We need a support for the undriven end of small ball screws, the 10 and 12 mm ones, up to a metre long. The builders of small gantry machines who buy our motor-end supports keep asking for the other half. The motor end takes all the thrust; ours carries the screw sideways and lets it grow. The screw can run 30 °C warmer than the frame, and fitters set things by eye, so give them at least 2 mm each way. It should carry 150 N at 2,500 rpm for 20,000 hours without regreasing, and survive 1 kN sideways at standstill when someone lifts the machine by the wrong part. Indoors, -10 to 70 °C, dust and fine chips, no coolant.

Plates and screws already exist, to the common FF10 pattern. The plate is 10 mm thick with a 28 H7 through bore, often sharp-edged, and four M3 threads on a 35 mm circle, at 45 degrees to the plate's sides. The screw passes through and ends in an 8 h7 journal, 11 mm long, with a groove 7.6 mm in diameter and 0.9 wide; the groove's far wall is 7.9 mm from the shoulder. The unit goes on the outside. Keep it within 40 x 40 mm, standing no more than 8 mm off the plate, fixing screws included, because a cover sits there (it's domed over the screw's end). Hold the screw within 0.1 mm of the bore's centre. Under 100 g, please; it rides on a moving gantry.

Figure on 10,000 a year, in lots between other jobs, and no more than 9 euros each to make, complete. We're a small machining shop. Our lathes hold about 0.02 mm on a diameter; anything closer means an extra operation, so spend those sparingly.

The designer's answer:

**What the end of the screw asks for**

1. The support must be stiff sideways and free lengthways. A 1 m steel screw that runs 30 °C warmer than its frame grows 1,000 x 11.5e-6 x 30 = 0.35 mm. If that were blocked in a rigid frame, the stress would be 210,000 x 11.5e-6 x 30 = 72 MPa. Over a core of about 50 mm² that is 3.6 kN, if the screw didn't bow first. Most of the 2 mm asked for each way covers the fitter's setting error.

2. There are two load cases: 150 N radial at 2,500 rpm for 20,000 hours, and 1 kN radial at standstill. The only axial load is the friction of the sliding joint, about 0.15 x 150 = 23 N.

**What turns, and what slides**

3. A ball bearing carries the journal. A sintered bronze bush would be cheaper and would let the screw slide by itself. Even on the whole journal less its groove, 8 x 10.1 mm, it would see 150 / 81 = 1.9 MPa at 1.05 m/s, a product of 1.9 MPa m/s. About 1.8 is the usual limit for such a bush, so it loses.

4. The bearing is a 608ZZ, 8 x 22 x 7 mm. Its bore fits the journal and its width fits between shoulder and groove. With ratings of 3.3 kN dynamic and 1.4 kN static, its life at 150 N is (3,300 / 150)³ = 10,600 million turns, or 71,000 hours at 2,500 rpm. Being a mass-made part, greased and shielded, it also serves the cost aim: the housing needs no seal, cover or grease nipple. Each shield clears the inner ring by (11.7 - 11.2) / 2 = 0.25 mm, which keeps the coarser chips out without rubbing.

5. The sliding happens between outer ring and housing. The journal could slide in the inner ring instead, but it turns under a load of fixed direction, so a loose fit there would creep and wear. The screw therefore holds the bearing lengthways: shoulder on one side, a DIN 471 snap ring 8 x 0.8 on the other. Bearing and ring take 7.8 of the 7.9 mm, which leaves 0.1 mm of play.

6. The seat is a plain bore right through the housing. An inner shoulder would keep the bearing from falling out in the box. It would also give a badly set screw something to push against, and the boring tool would have to finish in a corner. With no stop, the screw alone sets the bearing's place. The price is that the bearing can be pushed out before fitting.

7. The housing is 12 mm long, so a 7 mm bearing has (12 - 7) / 2 = 2.5 mm each way before it stands out of an end. Even there, 6.2 mm of its width lies on the seat, after the seat's 0.5 mm chamfer at one end and the ring's 0.3 mm corner at the other.

**Centring on a plate that already exists**

8. A round pilot centres the unit. The M3 screws can't, since they have 0.2 mm of play each way in 3.4 mm holes, twice the error allowed. The pilot is 28 g6, drawn at 27.987 mm and 5 mm long, with a 0.5 mm lead-in.

9. The bore's edge may be sharp, so the corner between pilot and seating face is relieved by one round groove of 1 mm radius, cut in at 45 degrees. It goes 0.15 mm under the seating face and reaches out to 29.8 mm diameter. A sharp bore edge stands about 0.07 mm clear of its floor, so the flange seats on its face. The groove leaves 2.6 mm of full pilot diameter.

10. The seat is 22.010 to 22.031 mm, which is 0.01 mm above 22 H7. With a bearing of 22 mm, 0 / -0.009, the play is 0.010 to 0.040 mm: free to slide, but close. A plain 22 H7 seat could have no play at all, and a ring 30 °C warmer than its seat grows 22 x 11.5e-6 x 30 = 0.008 mm, so the tightest pairs would grip.

**A flange inside 40 x 40 and 8 mm**

11. The flange is 7 mm thick. M3 socket heads are 3 mm high and sink into counterbores 6.5 mm wide and 4 mm deep, so they lie 1 mm below the back. That leaves 3 mm of steel under each head.

12. A plain round flange would be the simplest to turn, but the counterbores reach out to 2 x (17.5 + 3.25) = 41.5 mm diameter, already over the 40 mm allowed. So the rim is turned to 43 mm and four flats bring it to 35 mm square. The corners stay as arcs of the turned rim. Sharp corners would need 49.5 mm bar, a third more steel.

13. The arcs leave 0.75 mm of wall outside each counterbore, and only 0.25 mm at the back face, where the two edge breaks approach each other. That strip carries no screw load, which goes into the counterbore's floor.

**Steel, and how much it carries**

14. The housing is C45 steel. Aluminium would save about 30 g, but it shrinks more than the bearing. From 20 down to -10 °C a 22 mm seat would close by 22 x 11.5e-6 x 30 = 0.008 mm on the ring. The seat's play would stand that alone, but not with a ring 30 °C warmer as well: 0.008 + 0.008 = 0.016 mm, against a least play of 0.010. The mass limit leaves room for steel.

15. At 1 kN the pilot's land sees 1,000 / (28 x 2.6) = 14 MPa. The thinnest ring, at the undercut, is 26.75 mm outside and 22.02 inside, or 181 mm², so the mean shear is 5.5 MPa. Both are far below C45's yield.

16. With the bearing at the outer end of its travel, the load acts 6.7 mm from the middle of the pilot's land and tips the flange with 6.7 N m. Taken about the flange's edge, that adds 6,700 / (2 x 29.6) = 113 N to each of two screws. An M3 tightened to 1.3 N m clamps with about 1.3 / (0.2 x 0.003) = 2,200 N, so the flange stays seated.

**Making it, with one extra operation**

- **Housing, lathe:** turned from round bar. Pilot, seating face, rim, undercut and the finished seat come from one chucking, so they run true to each other. The seat's 0.021 mm tolerance is within the lathe's reach. At 10,000 a year in lots, with every face cut anyway, a forging would save little.
- **Housing, milling:** held by the pilot to mill the flats, face the back, drill and counterbore. A short second set-up breaks the edges on the pilot side, so that no burr is left on the seating face. Then it is tumbled.
- **Housing, grinding:** only the pilot, whose 0.013 mm tolerance the lathe can't hold. It is ground on a mandrel in the seat, with 0.05 mm of stock a side, and the wheel runs out in the undercut. This is the one extra operation the cost aim pays for.
- **Housing, finish:** black oxide and oil. The layer is about 1 micron thick, so the fits need no allowance.
- **Bought:** the 608ZZ bearing and the snap ring. The four M3 screws belong to the machine.

**Putting it together**

1. Wash the housing, gauge pilot and seat, and oil the seat.
2. Slide the bearing in by thumb to the middle, and check that it slides and turns.
3. Pack it with the snap ring loose.
4. On the machine, take the bearing out, push it by its inner ring onto the journal, thinly coated with retaining compound, and spring the snap ring into its groove.
5. Slide the housing over the bearing and into the plate, with the screws loose.
6. Run the nut to this end so that it centres the unit, then tighten crosswise.

**Check against the brief**

- Travel, 2 mm each way: met, 2.5 mm. With a warm screw even the tightest pair keeps some play, as the sum under temperature shows, but only just, so free sliding is to be tested before release with the screw 30 °C warmer than the plate.
- 150 N at 2,500 rpm for 20,000 hours: met for rolling fatigue, 71,000 hours. The grease's life is to be tested at 100 °C, since the screw can run 30 °C warmer than a frame at 70 °C.
- 1 kN at standstill: met. The bearing's limit is 1.4 kN, and the housing is lightly stressed.
- Plate and journal: met. The pilot fits 28 H7, the holes lie on the 35 mm circle, and bearing and ring fit the journal.
- Within 40 x 40 mm and 8 mm off the plate: met, 35 x 35 and 7 mm, with the screw heads sunk. At the outer end of the travel the snap ring reaches 7.9 mm, under the cover's dome.
- Screw within 0.1 mm of centre: met, about 0.08 mm at worst. Seat to pilot gives 0.01, pilot play 0.021, seat play 0.020, journal play 0.008, the bearing's own play about 0.007 and its rings' runout about 0.012.
- Under 100 g: met, about 60 g.
- -10 to 70 °C: met for the fits. While housing and bearing share one temperature the play stays as it is, since both are steel. A ring 30 °C warmer than its seat grows 0.008 mm, and the tightest pair keeps 0.010 - 0.008 = 0.002 mm of play.
- Dust and chips: to be tested. The shields leave a gap, so the unit wouldn't stand coolant.
- 9 euros: not costed, so not shown. The bought bearing, the bar blank and a single ground face serve it, but bought parts, steel, machine time and finish must be added up before release.

Weak spots accepted: the thin strip at the flange's corners, a bearing that is loose until fitted, and a finish for indoor use only.

Still open: an h7 journal can have up to 0.015 mm of play in the inner ring and creep there, and the screws already exist, so retaining compound must hold the ring; its hold is to be tested. The soft seat relies on its oil film against fretting; its wear over 20,000 hours is to be tested, and it must be hardened if the film doesn't last.

design.py (build123d, millimetres) builds the pieces and their assembly, and ends with product, the parts list, where each made piece names the folder of its shop programs. Its other words: bodies: what moves as one, the first standing still; joints: a tree, each at 0 in the pose drawn; order: each copy with the way it comes from, and how far; show: about six seconds of the product at work; stands: false if it is held, hung or bolted down; mounted: what a wall, door or bench holds; comes_out: pulls right out; beside: lies by the product; part_of: the larger machine; carries: the load of its use; yearly: how many are made in a year; spec: the ratings, loads, sizes and flows of such a product; tolerances: datums, sizes and fits that matter, by piece.

FILE: design.py
"""Flanged floating support for a ball screw, size FF10: a steel housing in which a shielded ball bearing slides."""

from math import sqrt

from build123d import *


# Housing
WIDTH = 35
CORNER_D = 43
FLANGE_H, PILOT_H = 7, 5
LENGTH = FLANGE_H + PILOT_H
PILOT_D, PILOT_BAND = 27.987, [-0.007, 0.006]  # FF10 pilot, the middle of 28 g6 (ISO 286), for an H7 bore in the machine's frame
SEAT_D, SEAT_BAND = 22.02, [-0.01, 0.011]  # housing seat 608, 0.01 above 22 H7 so that a warm ring still slides, plain right through so that the bearing floats
UNDERCUT_D = 29.8  # one round groove in the corner of pilot and seating face, which clears the grinding wheel and the edge of the frame's bore
UNDERCUT_R, UNDERCUT_DEPTH, UNDERCUT_ANGLE = 1, 0.15, 45  # its radius, its depth under the seating face and its slant
UNDERCUT_CENTRE = (UNDERCUT_D / 2 - sqrt(UNDERCUT_DEPTH * (2 * UNDERCUT_R - UNDERCUT_DEPTH)), FLANGE_H + UNDERCUT_R - UNDERCUT_DEPTH)
BOLT_CIRCLE, BOLTS, BOLT_ANGLE = 35, 4, 45  # FF10 pattern
HOLE_D = 3.4  # ISO 273 medium, for M3
COUNTERBORE_D, COUNTERBORE_DEPTH = 6.5, 4  # for ISO 4762 M3 heads, on the back
LEAD_IN, EDGE_BREAK, HOLE_BREAK = 0.5, 0.3, 0.2

# Bearing 608ZZ, ISO 15, bought as one greased unit; its bore takes the screw's journal, 8 h7
BEARING_BORE, BEARING_D, BEARING_W = 8, 22, 7
OUTER_CORNER, BORE_CHAMFER = 0.3, 0.4
INNER_FACE_D, OUTER_FACE_D = 11.2, 19.2
INNER_LAND_D, OUTER_LAND_D = 12.1, 17.6
LAND_W = 5.2
BALLS, BALL_D, PITCH_D = 7, 3.97, 15
RACE_R = 0.52 * BALL_D
POCKET_PLAY = 0.04
CAGE_W, CAGE_T = 1.6, 0.25
SHIELD_T = 0.2
SHIELD_BORE, SHIELD_FLAT_D, SHIELD_GUTTER_D = 11.7, 16.2, 17.4
SHIELD_RIM_D = 19.6  # in the outer ring's groove
SHIELD_H = 0.7
SHIELD_LIP_D = 18
NOTCHES, NOTCH_W, NOTCH_ANGLE = 11, 0.5, -90

# Snap ring DIN 471 8 x 0.8: packed loose, for a groove of 7.6 x 0.9 in the journal of the machine's screw
SNAP_BORE, SNAP_D, SNAP_T = 7.4, 9.8, 0.8
SNAP_OFFSET, SNAP_GAP = 0.3, 0.6
SNAP_LUG_W, SNAP_LUG_REACH, SNAP_EYE_D = 2.4, 6.7, 1.2

AXIS_H = WIDTH / 2
FLOAT = (LENGTH - BEARING_W) / 2  # each way from the middle of the seat


def make_housing():
    """Back face on z = 0, pilot up."""
    with BuildPart() as housing:
        with BuildSketch():
            Circle(CORNER_D / 2)
            Rectangle(WIDTH, WIDTH, mode=Mode.INTERSECT)
        extrude(amount=FLANGE_H)
        chamfer(housing.edges().filter_by(Plane.XY), EDGE_BREAK)
        with BuildSketch(Plane.XY.offset(FLANGE_H)):
            Circle(PILOT_D / 2)
        extrude(amount=PILOT_H)
        chamfer(housing.edges().group_by(Axis.Z)[-1], LEAD_IN)
        with BuildSketch(Plane.XZ), Locations(UNDERCUT_CENTRE):
            Circle(UNDERCUT_R)
            Rectangle(UNDERCUT_R, 2 * UNDERCUT_R, UNDERCUT_ANGLE, align=(Align.MIN, Align.CENTER))
        revolve(mode=Mode.SUBTRACT)
        Hole(SEAT_D / 2)
        chamfer(housing.edges(Select.LAST).filter_by(GeomType.CIRCLE), LEAD_IN)
        with Locations(Plane.XY.reverse()), PolarLocations(BOLT_CIRCLE / 2, BOLTS, BOLT_ANGLE):
            CounterBoreHole(HOLE_D / 2, COUNTERBORE_D / 2, COUNTERBORE_DEPTH)
        mouths = housing.edges(Select.LAST).filter_by(GeomType.CIRCLE).group_by(Axis.Z)
        chamfer(mouths[0] + mouths[-1], HOLE_BREAK)
    return housing.part


def make_outer_ring():
    """Middle plane on z = 0, as for the inner ring, balls and cage."""
    steps = [side.offset(LAND_W / 2) for side in (Plane.XY, Plane.XY.reverse())]
    with BuildPart() as ring:
        Cylinder(BEARING_D / 2, BEARING_W)
        fillet(ring.edges().filter_by(GeomType.CIRCLE), OUTER_CORNER)
        Hole(OUTER_LAND_D / 2)
        Torus((PITCH_D + BALL_D) / 2 - RACE_R, RACE_R, mode=Mode.SUBTRACT)
        with BuildSketch(*steps):
            Circle(OUTER_FACE_D / 2)
        extrude(amount=BEARING_W, mode=Mode.SUBTRACT)
        with BuildSketch(*steps):
            Circle(SHIELD_RIM_D / 2)
        extrude(amount=SHIELD_H, mode=Mode.SUBTRACT)
    return ring.part


def make_inner_ring():
    with BuildPart() as ring:
        Cylinder(INNER_FACE_D / 2, BEARING_W)
        Cylinder(INNER_LAND_D / 2, LAND_W)
        Torus((PITCH_D - BALL_D) / 2 + RACE_R, RACE_R, mode=Mode.SUBTRACT)
        Hole(BEARING_BORE / 2)
        chamfer(ring.edges(Select.LAST).filter_by(GeomType.CIRCLE), BORE_CHAMFER)
    return ring.part


def make_ball():
    with BuildPart() as ball:
        Sphere(BALL_D / 2)
    return ball.part


def make_cage():
    # Two wavy ribbons that close into a pocket round each ball, drawn as one piece
    with BuildPart() as cage:
        Cylinder(OUTER_LAND_D / 2, 2 * CAGE_T)
        with PolarLocations(PITCH_D / 2, BALLS):
            Sphere(BALL_D / 2 + POCKET_PLAY + CAGE_T)
            Sphere(BALL_D / 2 + POCKET_PLAY, mode=Mode.SUBTRACT)
        Cylinder((PITCH_D + CAGE_W) / 2, BEARING_W, mode=Mode.INTERSECT)
        Hole((PITCH_D - CAGE_W) / 2)
    return cage.part


def make_shield():
    """A dished ring whose notched rim is rolled back; it seats on z = 0."""
    low, high = SHIELD_T / 2, SHIELD_H - SHIELD_T / 2
    curl_r = (SHIELD_RIM_D - SHIELD_H) / 2
    with BuildPart() as shield:
        with BuildSketch(Plane.XZ):
            with BuildLine():
                Polyline(((SHIELD_BORE + SHIELD_T) / 2, high), (SHIELD_FLAT_D / 2, high), (SHIELD_GUTTER_D / 2, low), (curl_r, low))
                TangentArc((curl_r, low), (curl_r, high), tangent=(1, 0))
                Line((curl_r, high), ((SHIELD_LIP_D + SHIELD_T) / 2, high))
                offset(amount=SHIELD_T / 2, side=Side.BOTH)
            make_face()
        revolve()
        with BuildSketch(Plane.XY.offset(SHIELD_T)):
            with PolarLocations(curl_r, NOTCHES, NOTCH_ANGLE):
                Rectangle(SHIELD_RIM_D - SHIELD_LIP_D, NOTCH_W)
        extrude(amount=SHIELD_H, mode=Mode.SUBTRACT)
    return shield.part


def make_snap_ring():
    with BuildPart() as ring:
        with BuildSketch():
            with Locations((0, SNAP_OFFSET)):
                Circle(SNAP_D / 2)
            RectangleRounded(2 * SNAP_LUG_W + SNAP_GAP, SNAP_LUG_REACH, SNAP_EYE_D, align=(Align.CENTER, Align.MAX))
            Circle(SNAP_BORE / 2, mode=Mode.SUBTRACT)
            Rectangle(SNAP_GAP, SNAP_D, align=(Align.CENTER, Align.MAX), mode=Mode.SUBTRACT)
            with Locations((0, SNAP_LUG_W / 2 - SNAP_LUG_REACH)), GridLocations(SNAP_LUG_W + SNAP_GAP, 0, 2, 1):
                Circle(SNAP_EYE_D / 2, mode=Mode.SUBTRACT)
        extrude(amount=SNAP_T)
    return ring.part


if __name__ == "__main__":
    middle = Location((0, 0, AXIS_H), (90, 0, 0))
    shield, ball = make_shield(), make_ball()
    assembly = Compound(children=[
        middle * Pos(0, 0, -LENGTH / 2) * make_housing(),  # Housing-1
        middle * make_outer_ring(),  # Bearing outer ring-1
        middle * make_inner_ring(),  # Bearing inner ring-1
        *[middle * place * ball for place in PolarLocations(PITCH_D / 2, BALLS)],  # Bearing ball
        middle * make_cage(),  # Bearing cage-1
        *[middle * Rot(0, side, 0) * Pos(0, 0, LAND_W / 2) * shield for side in (0, 180)],  # Bearing shield
        Pos(0, LENGTH + SNAP_LUG_REACH, 0) * make_snap_ring(),  # Snap ring-1
    ])

BEARING = "BEARING 608 ZZ"
CENTRE = [0, 0, AXIS_H]
STATIC_RATING = 1400  # newtons, radial: the 608's limit at standstill, which the housing must bear too; no running load
RUNNING_LOAD, TOP_RPM = 200, 3000  # newtons, radial, up to this speed: 25,000 hours (ISO 281, C = 3.3 kN), and a static safety of 7
fixed_part = ["Bearing outer ring-1", "Bearing shield-1", "Bearing shield-2", "Bearing cage-1", *[f"Bearing ball-{k + 1}" for k in range(BALLS)]]
bolts = [place.position for place in PolarLocations(BOLT_CIRCLE / 2, BOLTS, BOLT_ANGLE)]
on_flange, on_pilot, in_seat = [0, WIDTH / 2 - 1, FLANGE_H], [PILOT_D / 2, 0, FLANGE_H + PILOT_H / 2], [SEAT_D / 2, 0, LENGTH / 2]

product = {
    "name": "Flanged floating ball screw support FF10",
    "yearly": 10000,
    "part_of": "ball screw axis",
    "pieces": {
        "Housing": {"folder": "housing", "material": "steel C45", "finish": "blackened steel"},
        "Bearing outer ring": {"bought": BEARING, "material": "bearing steel 100Cr6", "finish": "steel"},
        "Bearing inner ring": {"bought": BEARING, "material": "bearing steel 100Cr6", "finish": "steel"},
        "Bearing ball": {"bought": BEARING, "material": "bearing steel 100Cr6", "finish": "steel"},
        "Bearing cage": {"bought": BEARING, "material": "steel DC01", "finish": "steel"},
        "Bearing shield": {"bought": BEARING, "material": "steel DC01", "finish": "nickel"},
        "Snap ring": {"bought": "snap ring DIN 471 8 x 0.8", "material": "spring steel", "finish": "blackened steel"},
    },
    # Balls and cage roll round at 0.37 of the screw's speed; here they stand with the bought unit's fixed part
    "bodies": {"housing": ["Housing-1"], "outer": fixed_part, "inner": ["Bearing inner ring-1"]},
    "joints": [
        # The housing has no stop: the machine's screw carries the bearing between its shoulder and the snap ring, and sets its place.
        # The range is the seated float; off the screw the bearing pushes right out at either end, and its outer ring can creep round
        {"name": "float", "type": "slide", "on": "housing", "moves": "outer", "at": CENTRE, "axis": [0, 1, 0], "range": [-FLOAT, FLOAT], "comes_out": True},
        {"name": "spin", "type": "hinge", "on": "outer", "moves": "inner", "at": CENTRE, "axis": [0, 1, 0]},
    ],
    "order": [
        {"put": ["Housing-1"]},
        {"put": [*fixed_part, "Bearing inner ring-1"], "from": [0, -1, 0], "travel": LENGTH},
        {"put": ["Snap ring-1"], "from": [0, 0, 1], "travel": LENGTH},  # only packed with the unit; the fitter springs it onto the screw
    ],
    "show": [
        {"move": {"spin": 720}, "seconds": 1.5, "steady": True},
        {"move": {"spin": 1440, "float": -FLOAT}, "seconds": 1.5, "steady": True},
        {"move": {"spin": 2400, "float": FLOAT}, "seconds": 2, "steady": True},
        {"move": {"spin": 2880, "float": 0}, "seconds": 1, "steady": True},
    ],
    "stands": False,
    "mounted": ["Housing-1"],  # by its pilot and the machine's four M3 socket screws
    "beside": ["Snap ring-1"],
    "carries": [{"on": ["Bearing inner ring-1"], "newtons": STATIC_RATING}],
    "spec": {
        "size": [WIDTH, LENGTH, WIDTH], "grams": 60, "rpm": TOP_RPM, "celsius": [-20, 80],
        "mates": [["Housing-1", f"PCD {BOLT_CIRCLE}"], ["Housing-1", "housing seat 608"], ["Bearing inner ring-1", "bearing 608"], ["Housing-1", "FF10 pilot 28 g6"]],
        "loads": [{"on": "Bearing inner ring-1", "newtons": STATIC_RATING, "way": [0, 0, -1], "at": CENTRE, "when": "at standstill"},
                  {"on": "Bearing inner ring-1", "newtons": RUNNING_LOAD, "way": [0, 0, -1], "at": CENTRE, "when": "running"}],
    },
    "tolerances": {"Housing": {"general": "ISO 2768-mK", "datums": [on_flange, on_pilot], "features": [
        {"at": on_pilot, "size": PILOT_BAND, "ra": 0.8},
        {"at": in_seat, "size": SEAT_BAND, "position": 0.02, "ra": 0.8},
        *[{"at": [bolt.X, bolt.Y, FLANGE_H - 1], "d": HOLE_D, "position": 0.2} for bolt in bolts]]}},
}
